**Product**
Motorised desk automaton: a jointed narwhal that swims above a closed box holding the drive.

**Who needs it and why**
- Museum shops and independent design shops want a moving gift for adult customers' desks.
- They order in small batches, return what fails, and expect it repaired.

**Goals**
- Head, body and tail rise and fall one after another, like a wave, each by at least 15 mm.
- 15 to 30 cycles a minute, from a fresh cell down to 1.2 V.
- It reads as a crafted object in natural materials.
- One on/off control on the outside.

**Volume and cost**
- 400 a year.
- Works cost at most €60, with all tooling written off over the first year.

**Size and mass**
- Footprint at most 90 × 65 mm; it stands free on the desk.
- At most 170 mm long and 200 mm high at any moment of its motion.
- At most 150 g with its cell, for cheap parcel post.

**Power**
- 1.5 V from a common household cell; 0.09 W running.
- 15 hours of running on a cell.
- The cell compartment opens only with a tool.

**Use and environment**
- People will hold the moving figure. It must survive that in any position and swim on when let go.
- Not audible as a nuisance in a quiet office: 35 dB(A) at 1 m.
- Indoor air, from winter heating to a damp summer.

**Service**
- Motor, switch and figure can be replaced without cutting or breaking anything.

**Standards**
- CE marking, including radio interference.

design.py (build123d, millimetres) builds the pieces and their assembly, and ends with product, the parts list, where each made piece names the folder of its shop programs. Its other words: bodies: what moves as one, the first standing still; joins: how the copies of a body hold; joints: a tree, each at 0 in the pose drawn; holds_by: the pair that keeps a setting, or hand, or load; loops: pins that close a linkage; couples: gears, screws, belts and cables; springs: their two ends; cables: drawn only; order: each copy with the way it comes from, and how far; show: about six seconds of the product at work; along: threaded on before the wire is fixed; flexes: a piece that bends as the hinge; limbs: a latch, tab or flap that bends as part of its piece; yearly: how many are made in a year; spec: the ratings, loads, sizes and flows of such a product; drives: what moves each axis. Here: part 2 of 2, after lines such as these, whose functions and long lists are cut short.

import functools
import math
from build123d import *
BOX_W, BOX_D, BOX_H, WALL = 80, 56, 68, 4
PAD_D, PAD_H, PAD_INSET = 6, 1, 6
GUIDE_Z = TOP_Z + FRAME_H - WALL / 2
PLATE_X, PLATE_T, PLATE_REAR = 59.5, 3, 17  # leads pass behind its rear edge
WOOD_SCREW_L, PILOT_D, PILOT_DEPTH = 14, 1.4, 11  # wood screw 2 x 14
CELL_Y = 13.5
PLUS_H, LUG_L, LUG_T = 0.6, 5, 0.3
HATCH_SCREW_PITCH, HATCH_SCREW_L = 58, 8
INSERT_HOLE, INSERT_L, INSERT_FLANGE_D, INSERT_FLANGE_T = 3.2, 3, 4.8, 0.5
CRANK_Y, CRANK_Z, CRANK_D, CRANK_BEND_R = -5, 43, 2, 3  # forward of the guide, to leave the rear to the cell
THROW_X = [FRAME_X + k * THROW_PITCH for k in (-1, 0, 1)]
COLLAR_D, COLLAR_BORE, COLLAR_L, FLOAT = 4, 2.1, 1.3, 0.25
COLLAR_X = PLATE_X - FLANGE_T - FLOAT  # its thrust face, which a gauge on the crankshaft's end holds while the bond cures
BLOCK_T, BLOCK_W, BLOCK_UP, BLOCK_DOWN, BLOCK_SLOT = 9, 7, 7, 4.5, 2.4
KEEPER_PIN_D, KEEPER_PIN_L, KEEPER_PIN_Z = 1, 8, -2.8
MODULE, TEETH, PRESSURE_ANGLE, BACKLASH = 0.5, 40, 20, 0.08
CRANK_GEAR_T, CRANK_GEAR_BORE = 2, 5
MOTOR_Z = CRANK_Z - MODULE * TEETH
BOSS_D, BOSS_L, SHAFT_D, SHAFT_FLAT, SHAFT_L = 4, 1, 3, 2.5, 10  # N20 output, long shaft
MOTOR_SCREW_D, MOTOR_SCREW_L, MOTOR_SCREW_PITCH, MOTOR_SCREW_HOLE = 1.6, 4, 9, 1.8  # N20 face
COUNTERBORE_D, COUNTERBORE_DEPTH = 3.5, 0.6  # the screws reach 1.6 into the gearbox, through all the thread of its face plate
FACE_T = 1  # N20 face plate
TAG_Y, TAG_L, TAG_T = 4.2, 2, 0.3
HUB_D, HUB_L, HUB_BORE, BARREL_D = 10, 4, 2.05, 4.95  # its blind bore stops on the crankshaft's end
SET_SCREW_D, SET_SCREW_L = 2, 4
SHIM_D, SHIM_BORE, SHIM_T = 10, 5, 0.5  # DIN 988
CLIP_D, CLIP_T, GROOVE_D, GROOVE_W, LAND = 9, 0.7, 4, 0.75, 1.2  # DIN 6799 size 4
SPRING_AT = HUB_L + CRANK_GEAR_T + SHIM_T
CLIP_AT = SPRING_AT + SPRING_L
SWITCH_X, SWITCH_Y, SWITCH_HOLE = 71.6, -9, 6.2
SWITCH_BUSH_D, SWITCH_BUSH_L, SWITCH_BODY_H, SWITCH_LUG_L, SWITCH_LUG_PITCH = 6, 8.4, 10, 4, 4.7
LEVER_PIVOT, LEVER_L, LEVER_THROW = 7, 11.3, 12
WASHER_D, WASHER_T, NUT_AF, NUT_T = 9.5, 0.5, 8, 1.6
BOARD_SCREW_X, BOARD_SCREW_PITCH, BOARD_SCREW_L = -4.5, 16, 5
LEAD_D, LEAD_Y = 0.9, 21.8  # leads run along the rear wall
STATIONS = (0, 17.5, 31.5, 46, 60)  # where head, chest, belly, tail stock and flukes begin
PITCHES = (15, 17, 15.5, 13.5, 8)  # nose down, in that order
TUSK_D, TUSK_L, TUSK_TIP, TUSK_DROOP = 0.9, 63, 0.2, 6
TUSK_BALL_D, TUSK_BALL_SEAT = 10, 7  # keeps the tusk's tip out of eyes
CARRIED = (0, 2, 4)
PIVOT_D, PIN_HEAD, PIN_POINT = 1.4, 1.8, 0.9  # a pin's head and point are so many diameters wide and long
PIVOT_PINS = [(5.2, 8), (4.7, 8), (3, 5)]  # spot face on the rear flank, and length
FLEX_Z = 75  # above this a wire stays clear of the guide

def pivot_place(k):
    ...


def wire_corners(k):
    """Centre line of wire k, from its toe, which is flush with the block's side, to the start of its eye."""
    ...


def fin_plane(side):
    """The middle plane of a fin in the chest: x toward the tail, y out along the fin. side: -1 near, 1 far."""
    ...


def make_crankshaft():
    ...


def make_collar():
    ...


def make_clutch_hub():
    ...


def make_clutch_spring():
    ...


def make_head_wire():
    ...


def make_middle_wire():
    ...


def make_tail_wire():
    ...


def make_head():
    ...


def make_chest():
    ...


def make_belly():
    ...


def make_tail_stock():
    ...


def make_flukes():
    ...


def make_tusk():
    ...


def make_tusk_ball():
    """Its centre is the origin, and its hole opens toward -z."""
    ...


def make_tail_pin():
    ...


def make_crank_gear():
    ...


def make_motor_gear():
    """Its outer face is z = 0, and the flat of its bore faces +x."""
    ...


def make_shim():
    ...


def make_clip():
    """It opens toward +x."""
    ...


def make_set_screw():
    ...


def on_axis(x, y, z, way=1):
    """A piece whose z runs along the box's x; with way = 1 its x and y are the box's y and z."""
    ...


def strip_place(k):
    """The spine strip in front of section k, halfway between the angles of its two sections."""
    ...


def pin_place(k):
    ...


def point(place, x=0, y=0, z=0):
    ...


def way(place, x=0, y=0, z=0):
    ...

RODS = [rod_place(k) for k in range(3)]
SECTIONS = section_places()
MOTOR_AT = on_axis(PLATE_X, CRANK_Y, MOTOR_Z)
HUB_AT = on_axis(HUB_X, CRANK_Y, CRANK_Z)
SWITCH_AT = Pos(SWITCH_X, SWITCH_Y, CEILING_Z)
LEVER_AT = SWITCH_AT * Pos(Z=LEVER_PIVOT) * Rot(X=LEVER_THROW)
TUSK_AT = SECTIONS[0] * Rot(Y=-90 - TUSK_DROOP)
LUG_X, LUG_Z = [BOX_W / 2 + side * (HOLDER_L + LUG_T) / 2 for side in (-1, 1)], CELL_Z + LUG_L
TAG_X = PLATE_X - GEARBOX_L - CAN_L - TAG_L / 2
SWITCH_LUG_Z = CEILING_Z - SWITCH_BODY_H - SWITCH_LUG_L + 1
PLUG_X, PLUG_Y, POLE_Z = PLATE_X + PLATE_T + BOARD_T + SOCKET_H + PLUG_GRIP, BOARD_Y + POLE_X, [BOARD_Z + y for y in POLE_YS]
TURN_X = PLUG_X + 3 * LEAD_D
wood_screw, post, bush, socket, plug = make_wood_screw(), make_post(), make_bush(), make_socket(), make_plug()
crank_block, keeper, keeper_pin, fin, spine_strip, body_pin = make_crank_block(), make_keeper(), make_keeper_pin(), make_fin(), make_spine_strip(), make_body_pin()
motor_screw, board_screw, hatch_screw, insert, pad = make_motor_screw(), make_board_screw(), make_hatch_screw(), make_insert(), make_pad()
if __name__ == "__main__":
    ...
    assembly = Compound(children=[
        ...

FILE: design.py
        *[MOTOR_AT * Pos(side * MOTOR_SCREW_PITCH / 2, 0, PLATE_T - COUNTERBORE_DEPTH) * motor_screw for side in (-1, 1)],  # Motor screw
        MOTOR_AT * Pos(Z=SHAFT_L) * Rot(Z=180 / TEETH) * make_motor_gear(),  # Motor gear-1
        HUB_AT * make_clutch_hub(),  # Clutch hub-1
        HUB_AT * Pos(CRANK_D / 2 + SET_SCREW_L, 0, HUB_L / 2) * Rot(Y=90) * make_set_screw(),  # Set screw-1
        HUB_AT * Pos(Z=HUB_L) * make_crank_gear(),  # Crank gear-1
        HUB_AT * Pos(Z=SPRING_AT - SHIM_T) * make_shim(),  # Shim-1
        HUB_AT * Pos(Z=SPRING_AT) * make_clutch_spring(),  # Clutch spring-1
        HUB_AT * Pos(Z=CLIP_AT) * make_clip(),  # Clip-1
        Pos(0, CRANK_Y, CRANK_Z) * make_crankshaft(),  # Crankshaft-1
        on_axis(WALL, CRANK_Y, CRANK_Z, -1) * bush,  # Bush-1
        on_axis(PLATE_X, CRANK_Y, CRANK_Z) * bush,  # Bush-2
        on_axis(COLLAR_X - COLLAR_L, CRANK_Y, CRANK_Z) * make_collar(),  # Collar-1
        *[rod * crank_block for rod in RODS],  # Crank block
        *[rod * Pos(Z=-BLOCK_DOWN) * keeper for rod in RODS],  # Keeper
        *[rod * Pos(0, BLOCK_W / 2, KEEPER_PIN_Z) * Rot(X=-90) * keeper_pin for rod in RODS],  # Keeper pin
        RODS[0] * make_head_wire(),  # Head wire-1
        RODS[1] * make_middle_wire(),  # Middle wire-1
        RODS[2] * make_tail_wire(),  # Tail wire-1
        SECTIONS[0] * make_head(),  # Head-1
        SECTIONS[1] * make_chest(),  # Chest-1
        SECTIONS[2] * make_belly(),  # Belly-1
        SECTIONS[3] * make_tail_stock(),  # Tail stock-1
        SECTIONS[4] * make_flukes(),  # Flukes-1
        *[SECTIONS[1] * fin_plane(side).location * fin for side in (-1, 1)],  # Fin
        TUSK_AT * make_tusk(),  # Tusk-1
        TUSK_AT * Pos(Z=TUSK_L - TUSK_BALL_SEAT + TUSK_BALL_D / 2) * make_tusk_ball(),  # Tusk ball-1
        *[strip_place(k) * spine_strip for k in range(1, len(STATIONS))],  # Spine strip
        *[pin_place(k) * body_pin for k in (0, 1)],  # Body pin
        pin_place(2) * make_tail_pin(),  # Tail pin-1
    ])


def made(folder, material, finish=None, **more):
    return {"folder": folder, "material": material, "finish": finish or material, **more}


def female(d, pitch, start, end):
    return {"male": False, "d": d, "pitch": pitch, "from": start, "to": end}


def put(copies, side, travel):
    return {"put": copies, "from": side, "travel": travel}


def lead(colour, *points):
    """An insulated lead through (x, y, z, heading); without a heading it runs on from the point before to the point after."""
    places = [Vector(p[:3]) for p in points]
    headings = [p[3] or list((places[n + 1] - places[n - 1]).normalized()) for n, p in enumerate(points)]
    return {"d": LEAD_D, "finish": f"{colour} plastic", "through": [["box", list(place), heading] for place, heading in zip(places, headings)]}


def spine_joint(name, k, bend):
    """The joint in front of section k, which bends so far either way from straight. Positive hollows the back."""
    ahead = k <= CARRIED[1]
    front, rear = SECTION_BODIES[k - 1 : k + 1]
    drawn = PITCHES[k] - PITCHES[k - 1]
    return {"name": name, "type": "hinge", "on": rear if ahead else front, "moves": front if ahead else rear, "at": point(SECTIONS[k]),
            "axis": way(SECTIONS[k], y=1 if ahead else -1), "range": [-bend - drawn, bend - drawn], "flexes": f"Spine strip-{k}"}


def wire_limb(k, give):
    """The springy part of wire k above the guide, which gives lengthwise."""
    knee, end = wire_corners(k)[-2:]
    root = knee + (end - knee) * ((FLEX_Z - knee.Z) / (end.Z - knee.Z))
    return {"name": f"{RODS_NAMED[k]} wire", "of": WIRES[k], "box": [[-20, -5, FLEX_Z], [30, 5, 120]], "at": point(RODS[k], *root), "axis": way(RODS[k], y=1), "range": [-give, give]}


def rod_path(k):
    """From its place: up off the crank pin, round in front of it, and down out of guide and lid."""
    return [way(RODS[k], z=BLOCK_DOWN + BLOCK_SLOT / 2), way(RODS[k], y=-(BLOCK_W + BLOCK_SLOT) / 2), way(RODS[k], z=-110)]


LEFT, RIGHT, FRONT, REAR, DOWN, UP = [-1, 0, 0], [1, 0, 0], [0, -1, 0], [0, 1, 0], [0, 0, -1], [0, 0, 1]
GEARMOTOR = "N20 gear motor 298:1, 3 V, 0.25 A"
TOGGLE = "miniature toggle switch MTS-102, 3 A"
HOLDER = "cell holder 1 x AAA with solder lugs"
GEAR = f"acetal spur gear, module {MODULE}, {TEETH} teeth"
RODS_NAMED = ("head", "middle", "tail")
WIRES = ("Head wire-1", "Middle wire-1", "Tail wire-1")
SECTION_BODIES = ("head", "chest", "belly", "tail stock", "flukes")
SECTION_COPIES = ("Head-1", "Chest-1", "Belly-1", "Tail stock-1", "Flukes-1")
PINS = ("Body pin-1", "Body pin-2", "Tail pin-1")

product = {
    "name": "Narwhal desk automaton",
    "yearly": 400,
    "pieces": {
        "Bottom": made("bottom", "walnut"),
        "Front panel": made("front_panel", "plywood", "walnut"),  # walnut-faced, like the rear
        "Rear panel": made("rear_panel", "plywood", "walnut"),
        "Left panel": made("left_panel", "walnut"),
        "Right panel": made("right_panel", "walnut"),
        "Lid": made("lid", "walnut"),
        "Post": made("post", "walnut"),
        "Guide bar": made("guide_bar", "walnut"),
        "Hatch": made("hatch", "walnut"),
        "Inner plate": made("inner_plate", "plywood"),
        "Cell frame": made("cell_frame", "plywood"),
        "Rail": made("rail", "beech"),
        "Crankshaft": made("crankshaft", "stainless steel 304"),
        "Bush": made("bush", "brass C360", "brass"),
        "Collar": made("collar", "brass C360", "brass"),
        "Clutch hub": made("clutch_hub", "brass C360", "brass", threads=[female(SET_SCREW_D, 0.4, [HUB_D / 2, 0, HUB_L / 2], [HUB_BORE / 2, 0, HUB_L / 2])]),
        "Clutch spring": made("clutch_spring", "stainless spring steel 301", "steel"),
        "Crank block": made("crank_block", "walnut"),
        "Keeper": made("keeper", "beech"),
        "Board": made("board", "FR4", "green plastic"),
        "Head wire": made("head_wire", "stainless spring steel 301", "steel", flexible=True),
        "Middle wire": made("middle_wire", "stainless spring steel 301", "steel", flexible=True),
        "Tail wire": made("tail_wire", "stainless spring steel 301", "steel", flexible=True),
        "Head": made("head", "walnut"),
        "Chest": made("chest", "walnut"),
        "Belly": made("belly", "walnut"),
        "Tail stock": made("tail_stock", "walnut"),
        "Flukes": made("flukes", "walnut"),
        "Fin": made("fin", "beech"),
        "Tusk": made("tusk", "stainless spring steel 301", "steel"),
        "Tusk ball": made("tusk_ball", "beech"),
        "Spine strip": made("spine_strip", "PET", "black plastic", flexible=True),
        "Body pin": {"bought": f"brass escutcheon pin {PIVOT_D} x {PIVOT_PINS[0][1]}", "finish": "brass", "material": "brass", "grams": 0.12},
        "Tail pin": {"bought": f"brass escutcheon pin {PIVOT_D} x {PIVOT_PINS[2][1]}", "finish": "brass", "material": "brass", "grams": 0.08},
        "Keeper pin": {"bought": f"brass escutcheon pin {KEEPER_PIN_D} x {KEEPER_PIN_L}", "finish": "brass", "material": "brass", "grams": 0.06},
        "Motor gear": {"bought": f"{GEAR}, push-on for a {SHAFT_D} mm D shaft", "finish": "white plastic", "material": "acetal (POM)", "grams": 1.3},
        "Crank gear": {"bought": f"{GEAR}, plain bore {CRANK_GEAR_BORE}", "finish": "white plastic", "material": "acetal (POM)", "grams": 0.8},
        "Shim": {"bought": f"shim ring DIN 988, {SHIM_BORE} x {SHIM_D} x {SHIM_T}", "finish": "steel", "material": "steel", "grams": 0.23},
        "Clip": {"bought": f"DIN6799 {GROOVE_D}"},
        "Gearbox": {"bought": GEARMOTOR, "finish": "brass", "material": "brass", "grams": 3.4,
                    "threads": [female(MOTOR_SCREW_D, 0.35, [side * MOTOR_SCREW_PITCH / 2, 0, 0], [side * MOTOR_SCREW_PITCH / 2, 0, -FACE_T]) for side in (-1, 1)]},
        "Motor": {"bought": GEARMOTOR, "finish": "zinc steel", "material": "steel", "grams": 5.5},
        "Motor shaft": {"bought": GEARMOTOR, "finish": "steel", "material": "steel", "grams": 0.6},
        "Capacitor": {"bought": "ceramic disc capacitor 100 nF 50 V", "finish": "#c98a3a plastic", "material": "ceramic", "grams": 0.1},
        "Switch": {"bought": TOGGLE, "finish": "chrome", "material": "brass", "grams": 3.6,
                   "threads": [{"male": True, "d": SWITCH_BUSH_D, "pitch": 0.75, "from": [0, 0, 0], "to": [0, 0, SWITCH_BUSH_L]}]},
        "Switch lever": {"bought": TOGGLE, "finish": "chrome", "material": "brass", "grams": 0.6},
        "Switch washer": {"bought": "switch washer 6.2 x 9.5 x 0.5", "finish": "chrome", "material": "steel", "grams": 0.15},
        "Switch nut": {"bought": "switch nut M6 x 0.75, 8 across flats", "finish": "chrome", "material": "brass", "grams": 0.35,
                       "threads": [female(SWITCH_BUSH_D, 0.75, [0, 0, 0], [0, 0, NUT_T])]},
        "Cell holder": {"bought": HOLDER, "finish": "black plastic", "material": "ABS", "grams": 2.3},
        "Plus contact": {"bought": HOLDER, "finish": "nickel", "material": "steel", "grams": 0.15},
        "Minus contact": {"bought": HOLDER, "finish": "nickel", "material": "spring steel", "grams": 0.3},
        "Cell": {"bought": "CELL AAA", "grams": 11.5},
        "Fuse": {"bought": "resettable fuse (PTC) 1206, holds 0.5 A, trips at 1 A", "finish": "black plastic", "material": "epoxy", "grams": 0.02},
        "Socket": {"bought": "JST PH socket, 2 poles, 2 A", "finish": "white plastic", "material": "PA66", "grams": 0.15},
        "Plug": {"bought": "JST PH plug, 2 poles, 2 A", "finish": "white plastic", "material": "PA66", "grams": 0.1},
        "Motor screw": {"bought": f"ISO7045 M1.6x{MOTOR_SCREW_L}"},
        "Board screw": {"bought": f"ISO7045 M2x{BOARD_SCREW_L}"},
        "Set screw": {"bought": f"ISO4026 M2x{SET_SCREW_L}"},
        "Hatch screw": {"bought": f"ISO10642 M2x{HATCH_SCREW_L}"},
        "Insert": {"bought": "knurled press-in nut M2 with flange, for wood", "finish": "brass", "material": "brass", "grams": 0.2,
                   "threads": [female(2, 0.4, [0, 0, INSERT_FLANGE_T], [0, 0, -INSERT_L])]},
        "Wood screw": {"bought": f"WOOD 2x{WOOD_SCREW_L}", "finish": "blackened steel"},
        "Pad": {"bought": f"FOOT {PAD_D}x{PAD_H}"},
    },
    "bodies": {
        "box": ["Bottom-1"],
        "switch lever": ["Switch lever-1"],
        "motor shaft": ["Motor shaft-1", "Motor gear-1"],
        "crank": ["Crankshaft-1", "Collar-1", "Clutch hub-1", "Set screw-1", "Clutch spring-1", "Clip-1"],
        "crank gear": ["Crank gear-1", "Shim-1"],
        "head rod": ["Crank block-1", "Keeper-1", "Keeper pin-1", "Head wire-1"],
        "middle block": ["Crank block-2", "Keeper-2", "Keeper pin-2"],
        "middle rod": ["Middle wire-1"],
        "tail rod": ["Crank block-3", "Keeper-3", "Keeper pin-3", "Tail wire-1"],
        "head": ["Head-1", "Tusk-1", "Tusk ball-1", "Body pin-1"],
        "chest": ["Chest-1", "Fin-1", "Fin-2", "Spine strip-1"],
        "belly": ["Belly-1", "Body pin-2", "Spine strip-2", "Spine strip-3"],
        "tail stock": ["Tail stock-1", "Spine strip-4"],
        "flukes": ["Flukes-1", "Tail pin-1"],
    },
    "joins": [
        *([panel, deck, "glue"] for panel in ("Front panel-1", "Left panel-1") for deck in ("Bottom-1", "Lid-1")),
        ["Front panel-1", "Left panel-1", "glue"],
        ["Rear panel-1", "Right panel-1", "glue"],
        *([f"Post-{n}", other, "glue"] for n in (1, 2) for other in ("Lid-1", "Guide bar-1")),
        *(["Inner plate-1", other, "glue"] for other in ("Bottom-1", "Front panel-1", "Lid-1", "Rail-1", "Bush-2")),
        ["Rail-1", "Lid-1", "glue"],
        ["Bush-1", "Left panel-1", "glue"],
        ["Collar-1", "Crankshaft-1", "glue"],  # gap-filling retaining compound, wiped off the journal and cured before the crank goes into its bush
        ["Cell frame-1", "Bottom-1", "glue"],
        ["Cell holder-1", "Cell frame-1", "glue"],
        *([f"Insert-{n}", "Cell frame-1", "press"] for n in (1, 2)),
        *([f"Insert-{n}", "Inner plate-1", "press"] for n in (3, 4)),
        *([f"Pad-{n}", "Bottom-1", "glue"] for n in range(1, 5)),
        *([f"Motor screw-{n}", "Gearbox-1", "glue"] for n in (1, 2)),  # low-strength threadlocker
        ["Capacitor-1", "Motor-1", "solder"],
        *([part, "Board-1", "solder"] for part in ("Fuse-1", "Socket-1", "Socket-2", "Socket-3")),
        *([f"Plug-{n}", f"Socket-{n}", "press"] for n in (1, 2, 3)),  # they pull out by hand
        ["Motor gear-1", "Motor shaft-1", "press"],
        *([WIRES[k], f"Crank block-{k + 1}", "glue"] for k in range(3)),
        *([f"Keeper pin-{n}", f"{wood}-{n}", "press"] for n in (1, 2, 3) for wood in ("Crank block", "Keeper")),
        *([PINS[k], SECTION_COPIES[CARRIED[k]], "press"] for k in range(3)),
        *([f"Spine strip-{k + 1}", SECTION_COPIES[k + end], "glue"] for k in range(4) for end in (0, 1)),
        *([f"Fin-{n}", "Chest-1", "glue"] for n in (1, 2)),
        ["Tusk-1", "Head-1", "glue"],
        ["Tusk ball-1", "Tusk-1", "glue"],
    ],
    "joints": [
        {"name": "switch", "type": "hinge", "on": "box", "moves": "switch lever", "at": point(SWITCH_AT, z=LEVER_PIVOT), "axis": [-1, 0, 0],
         "range": [0, 2 * LEVER_THROW], "holds_by": ["Switch lever-1", "Switch-1"]},
        {"name": "motor", "type": "hinge", "on": "box", "moves": "motor shaft", "at": point(MOTOR_AT), "axis": [1, 0, 0]},
        # The crank gear turns about the crank's axis, and takes the crank along through the clutch, which slips only when the figure is held.
        {"name": "crank", "type": "hinge", "on": "box", "moves": "crank gear", "at": [PLATE_X, CRANK_Y, CRANK_Z], "axis": [-1, 0, 0]},
        {"name": "clutch", "type": "hinge", "on": "crank gear", "moves": "crank", "at": point(HUB_AT, z=HUB_L), "axis": [-1, 0, 0], "holds_by": ["Crank gear-1", "Clutch hub-1"]},
        *({"name": f"{name} throw", "type": "hinge", "on": "crank", "moves": body, "at": point(rod), "axis": [1, 0, 0]}
          for name, body, rod in zip(RODS_NAMED, ("head rod", "middle block", "tail rod"), RODS)),
        {"name": "wire twist", "type": "hinge", "on": "middle block", "moves": "middle rod", "at": point(RODS[1], z=BLOCK_UP), "axis": way(RODS[1], z=1), "range": [-15, 15], "flexes": WIRES[1]},
        {"name": "middle eye", "type": "hinge", "on": "middle rod", "moves": "belly", "at": point(pivot_place(1)), "axis": way(SECTIONS[2], y=1), "range": [-2, 30]},
        spine_joint("back", 2, 17),
        spine_joint("neck", 1, 10),
        spine_joint("waist", 3, 18.5),
        spine_joint("tail root", 4, 15),
    ],
    "loops": [
        # The two outer wires also shift lengthwise in their guide slots
        *({"between": [f"{RODS_NAMED[k]} rod", "box"], "type": "slot", "at": [THROW_X[k], 0, GUIDE_Z], "axis": [1, 0, 0], "along": way(RODS[k], z=1)} for k in (0, 2)),
        # Each of these is an eye with play on a cross pin, between the walls of its pocket
        {"between": ["head", "head wire"], "type": "ball", "at": point(pivot_place(0))},
        {"between": ["flukes", "tail wire"], "type": "ball", "at": point(pivot_place(2))},
    ],
    "limbs": [wire_limb(0, 8), wire_limb(2, 8)],
    "springs": [{"copy": "Clutch spring-1", "from": ["crank", point(HUB_AT, z=CLIP_AT)], "to": ["crank gear", point(HUB_AT, z=SPRING_AT)]}],
    "couples": [{"follows": "crank", "drive": "motor", "ratio": 1, "between": ["Crank gear-1", "Motor gear-1"]}],
    "drives": [{"joint": "motor", "by": ["Motor-1", "Motor shaft-1"], "rated": 0.015, "peak": 0.08, "speed": 138}],  # at 1.5 V; the figure asks about 0.002, and the clutch passes 0.01
    # Supply: one rail, 1.5 V from the AAA cell; 60 mA running, 0.1 A with the clutch slipping, 0.45 A at the start. Leads are 28 AWG (1.4 A), plugs JST PH (2 A).
    # Loop: cell plus, fuse (against a short; a jam slips the clutch), switch (3 A, the only stop; on as drawn), motor, cell minus.
    # From below, holder, motor and switch have a plug each, and the board's tracks put them in series.
    # The motor is switched directly, at half of its 3 V so that it turns slowly, and has 100 nF across its tags.
    # There is no driver, brake, encoder or sensor, and no lead crosses a joint. Lugs and tags are sleeved, and dabs of glue tack the leads to the holder.
    "cables": [
        lead("red", (PLUG_X, PLUG_Y, POLE_Z[0], RIGHT), (TURN_X, PLUG_Y, POLE_Z[0] - 3, DOWN), (72, 16, 17, None), (LUG_X[1] + LUG_T / 2, CELL_Y, LUG_Z - 1, LEFT)),
        lead("black", (PLUG_X, PLUG_Y, POLE_Z[1], RIGHT), (TURN_X, LEAD_Y, POLE_Z[1] - 3, DOWN), (70, LEAD_Y, 19, LEFT), (16, LEAD_Y, 19, LEFT), (9, 17, 17, FRONT), (LUG_X[0] - LUG_T / 2, CELL_Y, LUG_Z - 1, RIGHT)),
        lead("black", (PLUG_X, PLUG_Y, POLE_Z[2], RIGHT), (TURN_X, PLUG_Y - 3, POLE_Z[2] - 4, DOWN), (72, 18, 22.5, None), (PLATE_X, PLUG_Y, 22, LEFT), (40, 12, 22.5, None), (TAG_X, CRANK_Y + TAG_Y + TAG_T / 2, MOTOR_Z, FRONT)),
        lead("yellow", (PLUG_X, PLUG_Y, POLE_Z[3], RIGHT), (TURN_X, PLUG_Y - 4.5, POLE_Z[3] - 4, DOWN), (72, 17.5, 21, None), (PLATE_X, PLUG_Y, 20.5, LEFT), (32, 12, 20.5, None), (24, CRANK_Y, 21, FRONT), (29, -14, 22, RIGHT),
             (TAG_X, CRANK_Y - TAG_Y - TAG_T / 2, MOTOR_Z, REAR)),
        lead("yellow", (PLUG_X, PLUG_Y, POLE_Z[4], RIGHT), (TURN_X, PLUG_Y - 3, POLE_Z[4], FRONT), (74, 4, 48.5, None), (SWITCH_X + 0.5, SWITCH_Y + SWITCH_LUG_PITCH + 0.4, SWITCH_LUG_Z, FRONT)),
        lead("red", (PLUG_X, PLUG_Y, POLE_Z[5], RIGHT), (TURN_X, PLUG_Y - 3, POLE_Z[5], FRONT), (TURN_X, -2, SWITCH_LUG_Z, FRONT), (SWITCH_X + 1, SWITCH_Y, SWITCH_LUG_Z, [-0.7, -0.7, 0])),
    ],
    # The works are built on the lid while the bottom is off, so that each rod goes in by itself and in view.
    "order": [
        {"put": ["Lid-1"]},
        {"put": ["Switch-1", "Switch lever-1"], "path": [[0, 0, -SWITCH_BUSH_L], way(LEVER_AT, z=-15)]},
        {"put": ["Switch washer-1"], "path": [[0, 0, SWITCH_BUSH_L - WALL], way(LEVER_AT, z=15)]},
        {"put": ["Switch nut-1"], "path": [[0, 0, SWITCH_BUSH_L - WALL], way(LEVER_AT, z=15)]},
        put(["Post-1", "Post-2"], UP, 10),
        put(["Guide bar-1"], UP, 10),
        put(["Front panel-1"], FRONT, 15),
        {"group": "board", "steps": [{"put": ["Board-1"]}, put(["Fuse-1", "Socket-1", "Socket-2", "Socket-3"], RIGHT, 8)]},
        {"group": "crank", "steps": [{"put": ["Crankshaft-1"]}, put(["Collar-1"], RIGHT, 16)]},
        {"group": "drive", "steps": [
            {"put": ["Inner plate-1"]},
            put(["Bush-2", "Insert-3", "Insert-4"], LEFT, 8),
            put(["Rail-1"], UP, 20),
            put(["@crank"], LEFT, 15),
            put(["Clutch hub-1"], RIGHT, 12),
            put(["Set screw-1"], way(HUB_AT, x=1), 8),
            put(["Crank gear-1"], RIGHT, 12),
            put(["Shim-1"], RIGHT, 10),
            put(["Clutch spring-1"], RIGHT, 10),
            put(["Clip-1"], way(HUB_AT, x=-1), 8),
            put(["@board"], RIGHT, 8),
            put(["Board screw-1", "Board screw-2"], RIGHT, 10),
        ]},
        put(["@drive"], DOWN, 70),
        put(["Wood screw-1"], UP, 18),
        {"group": "left end", "steps": [{"put": ["Left panel-1"]}, put(["Bush-1"], RIGHT, 8)]},
        put(["@left end"], LEFT, 15),
        # The middle rod is given a quarter turn while its eye passes the cross slot
        *(step for k, name in enumerate(RODS_NAMED) for step in (
            {"group": f"{name} rod", "steps": [{"put": [f"Crank block-{k + 1}"]}, put([WIRES[k]], way(RODS[k], z=1), 8)]},
            {"put": [f"@{name} rod"], "path": rod_path(k)},
            put([f"Keeper-{k + 1}"], way(RODS[k], z=-1), 10),
            put([f"Keeper pin-{k + 1}"], way(RODS[k], y=1), 10),
        )),
        {"group": "motor", "steps": [{"put": ["Gearbox-1", "Motor-1", "Motor shaft-1"]}, put(["Capacitor-1"], LEFT, 8)]},
        put(["@motor"], LEFT, 15),
        put(["Motor screw-1", "Motor screw-2"], RIGHT, 10),
        put(["Motor gear-1"], RIGHT, 12),
        {"group": "base", "steps": [
            {"put": ["Cell frame-1"]},
            put(["Insert-1", "Insert-2"], UP, 8),
            put(["Bottom-1"], DOWN, 10),
            put(["Cell holder-1", "Plus contact-1", "Minus contact-1"], UP, 15),
        ]},
        put(["@base"], DOWN, 25),
        put(["Plug-1", "Plug-2", "Plug-3"], RIGHT, 12),
        {"group": "figure", "steps": [
            {"put": ["Head-1"]},
            put(["Tusk-1"], way(TUSK_AT, z=1), 10),
            put(["Tusk ball-1"], way(TUSK_AT, z=1), 10),
            *(put([copy], way(strip_place(k), x=1), 8) for k in range(1, 5) for copy in (f"Spine strip-{k}", SECTION_COPIES[k])),
            *(put([f"Fin-{n}"], way(SECTIONS[1] * fin_plane(side).location, y=1), 8) for n, side in ((1, -1), (2, 1))),
        ]},
        put(["@figure"], UP, 15),
        *(put([PINS[k]], way(pivot_place(k), y=1), 15) for k in (0, 2, 1)),
        {"group": "cover", "steps": [{"put": ["Rear panel-1"]}, put(["Right panel-1"], RIGHT, 10)]},
        put(["@cover"], REAR, 60),
        put(["Wood screw-2"], REAR, 18),
        put([f"Pad-{n}" for n in range(1, 5)], DOWN, 5),
        put(["Cell-1"], DOWN, 20),
        put(["Hatch-1"], DOWN, 10),
        put(["Hatch screw-1", "Hatch screw-2"], DOWN, 12),
    ],
    "show": [{"move": {"motor": 720, "clutch": 0}, "seconds": 5.2, "steady": True}, {"move": {"switch": 2 * LEVER_THROW}, "seconds": 0.5}],
    "spec": {"size": [149, BOX_D, 156], "grams": 132, "volts": 1.5, "watts": 0.09, "run_hours": 15},
}
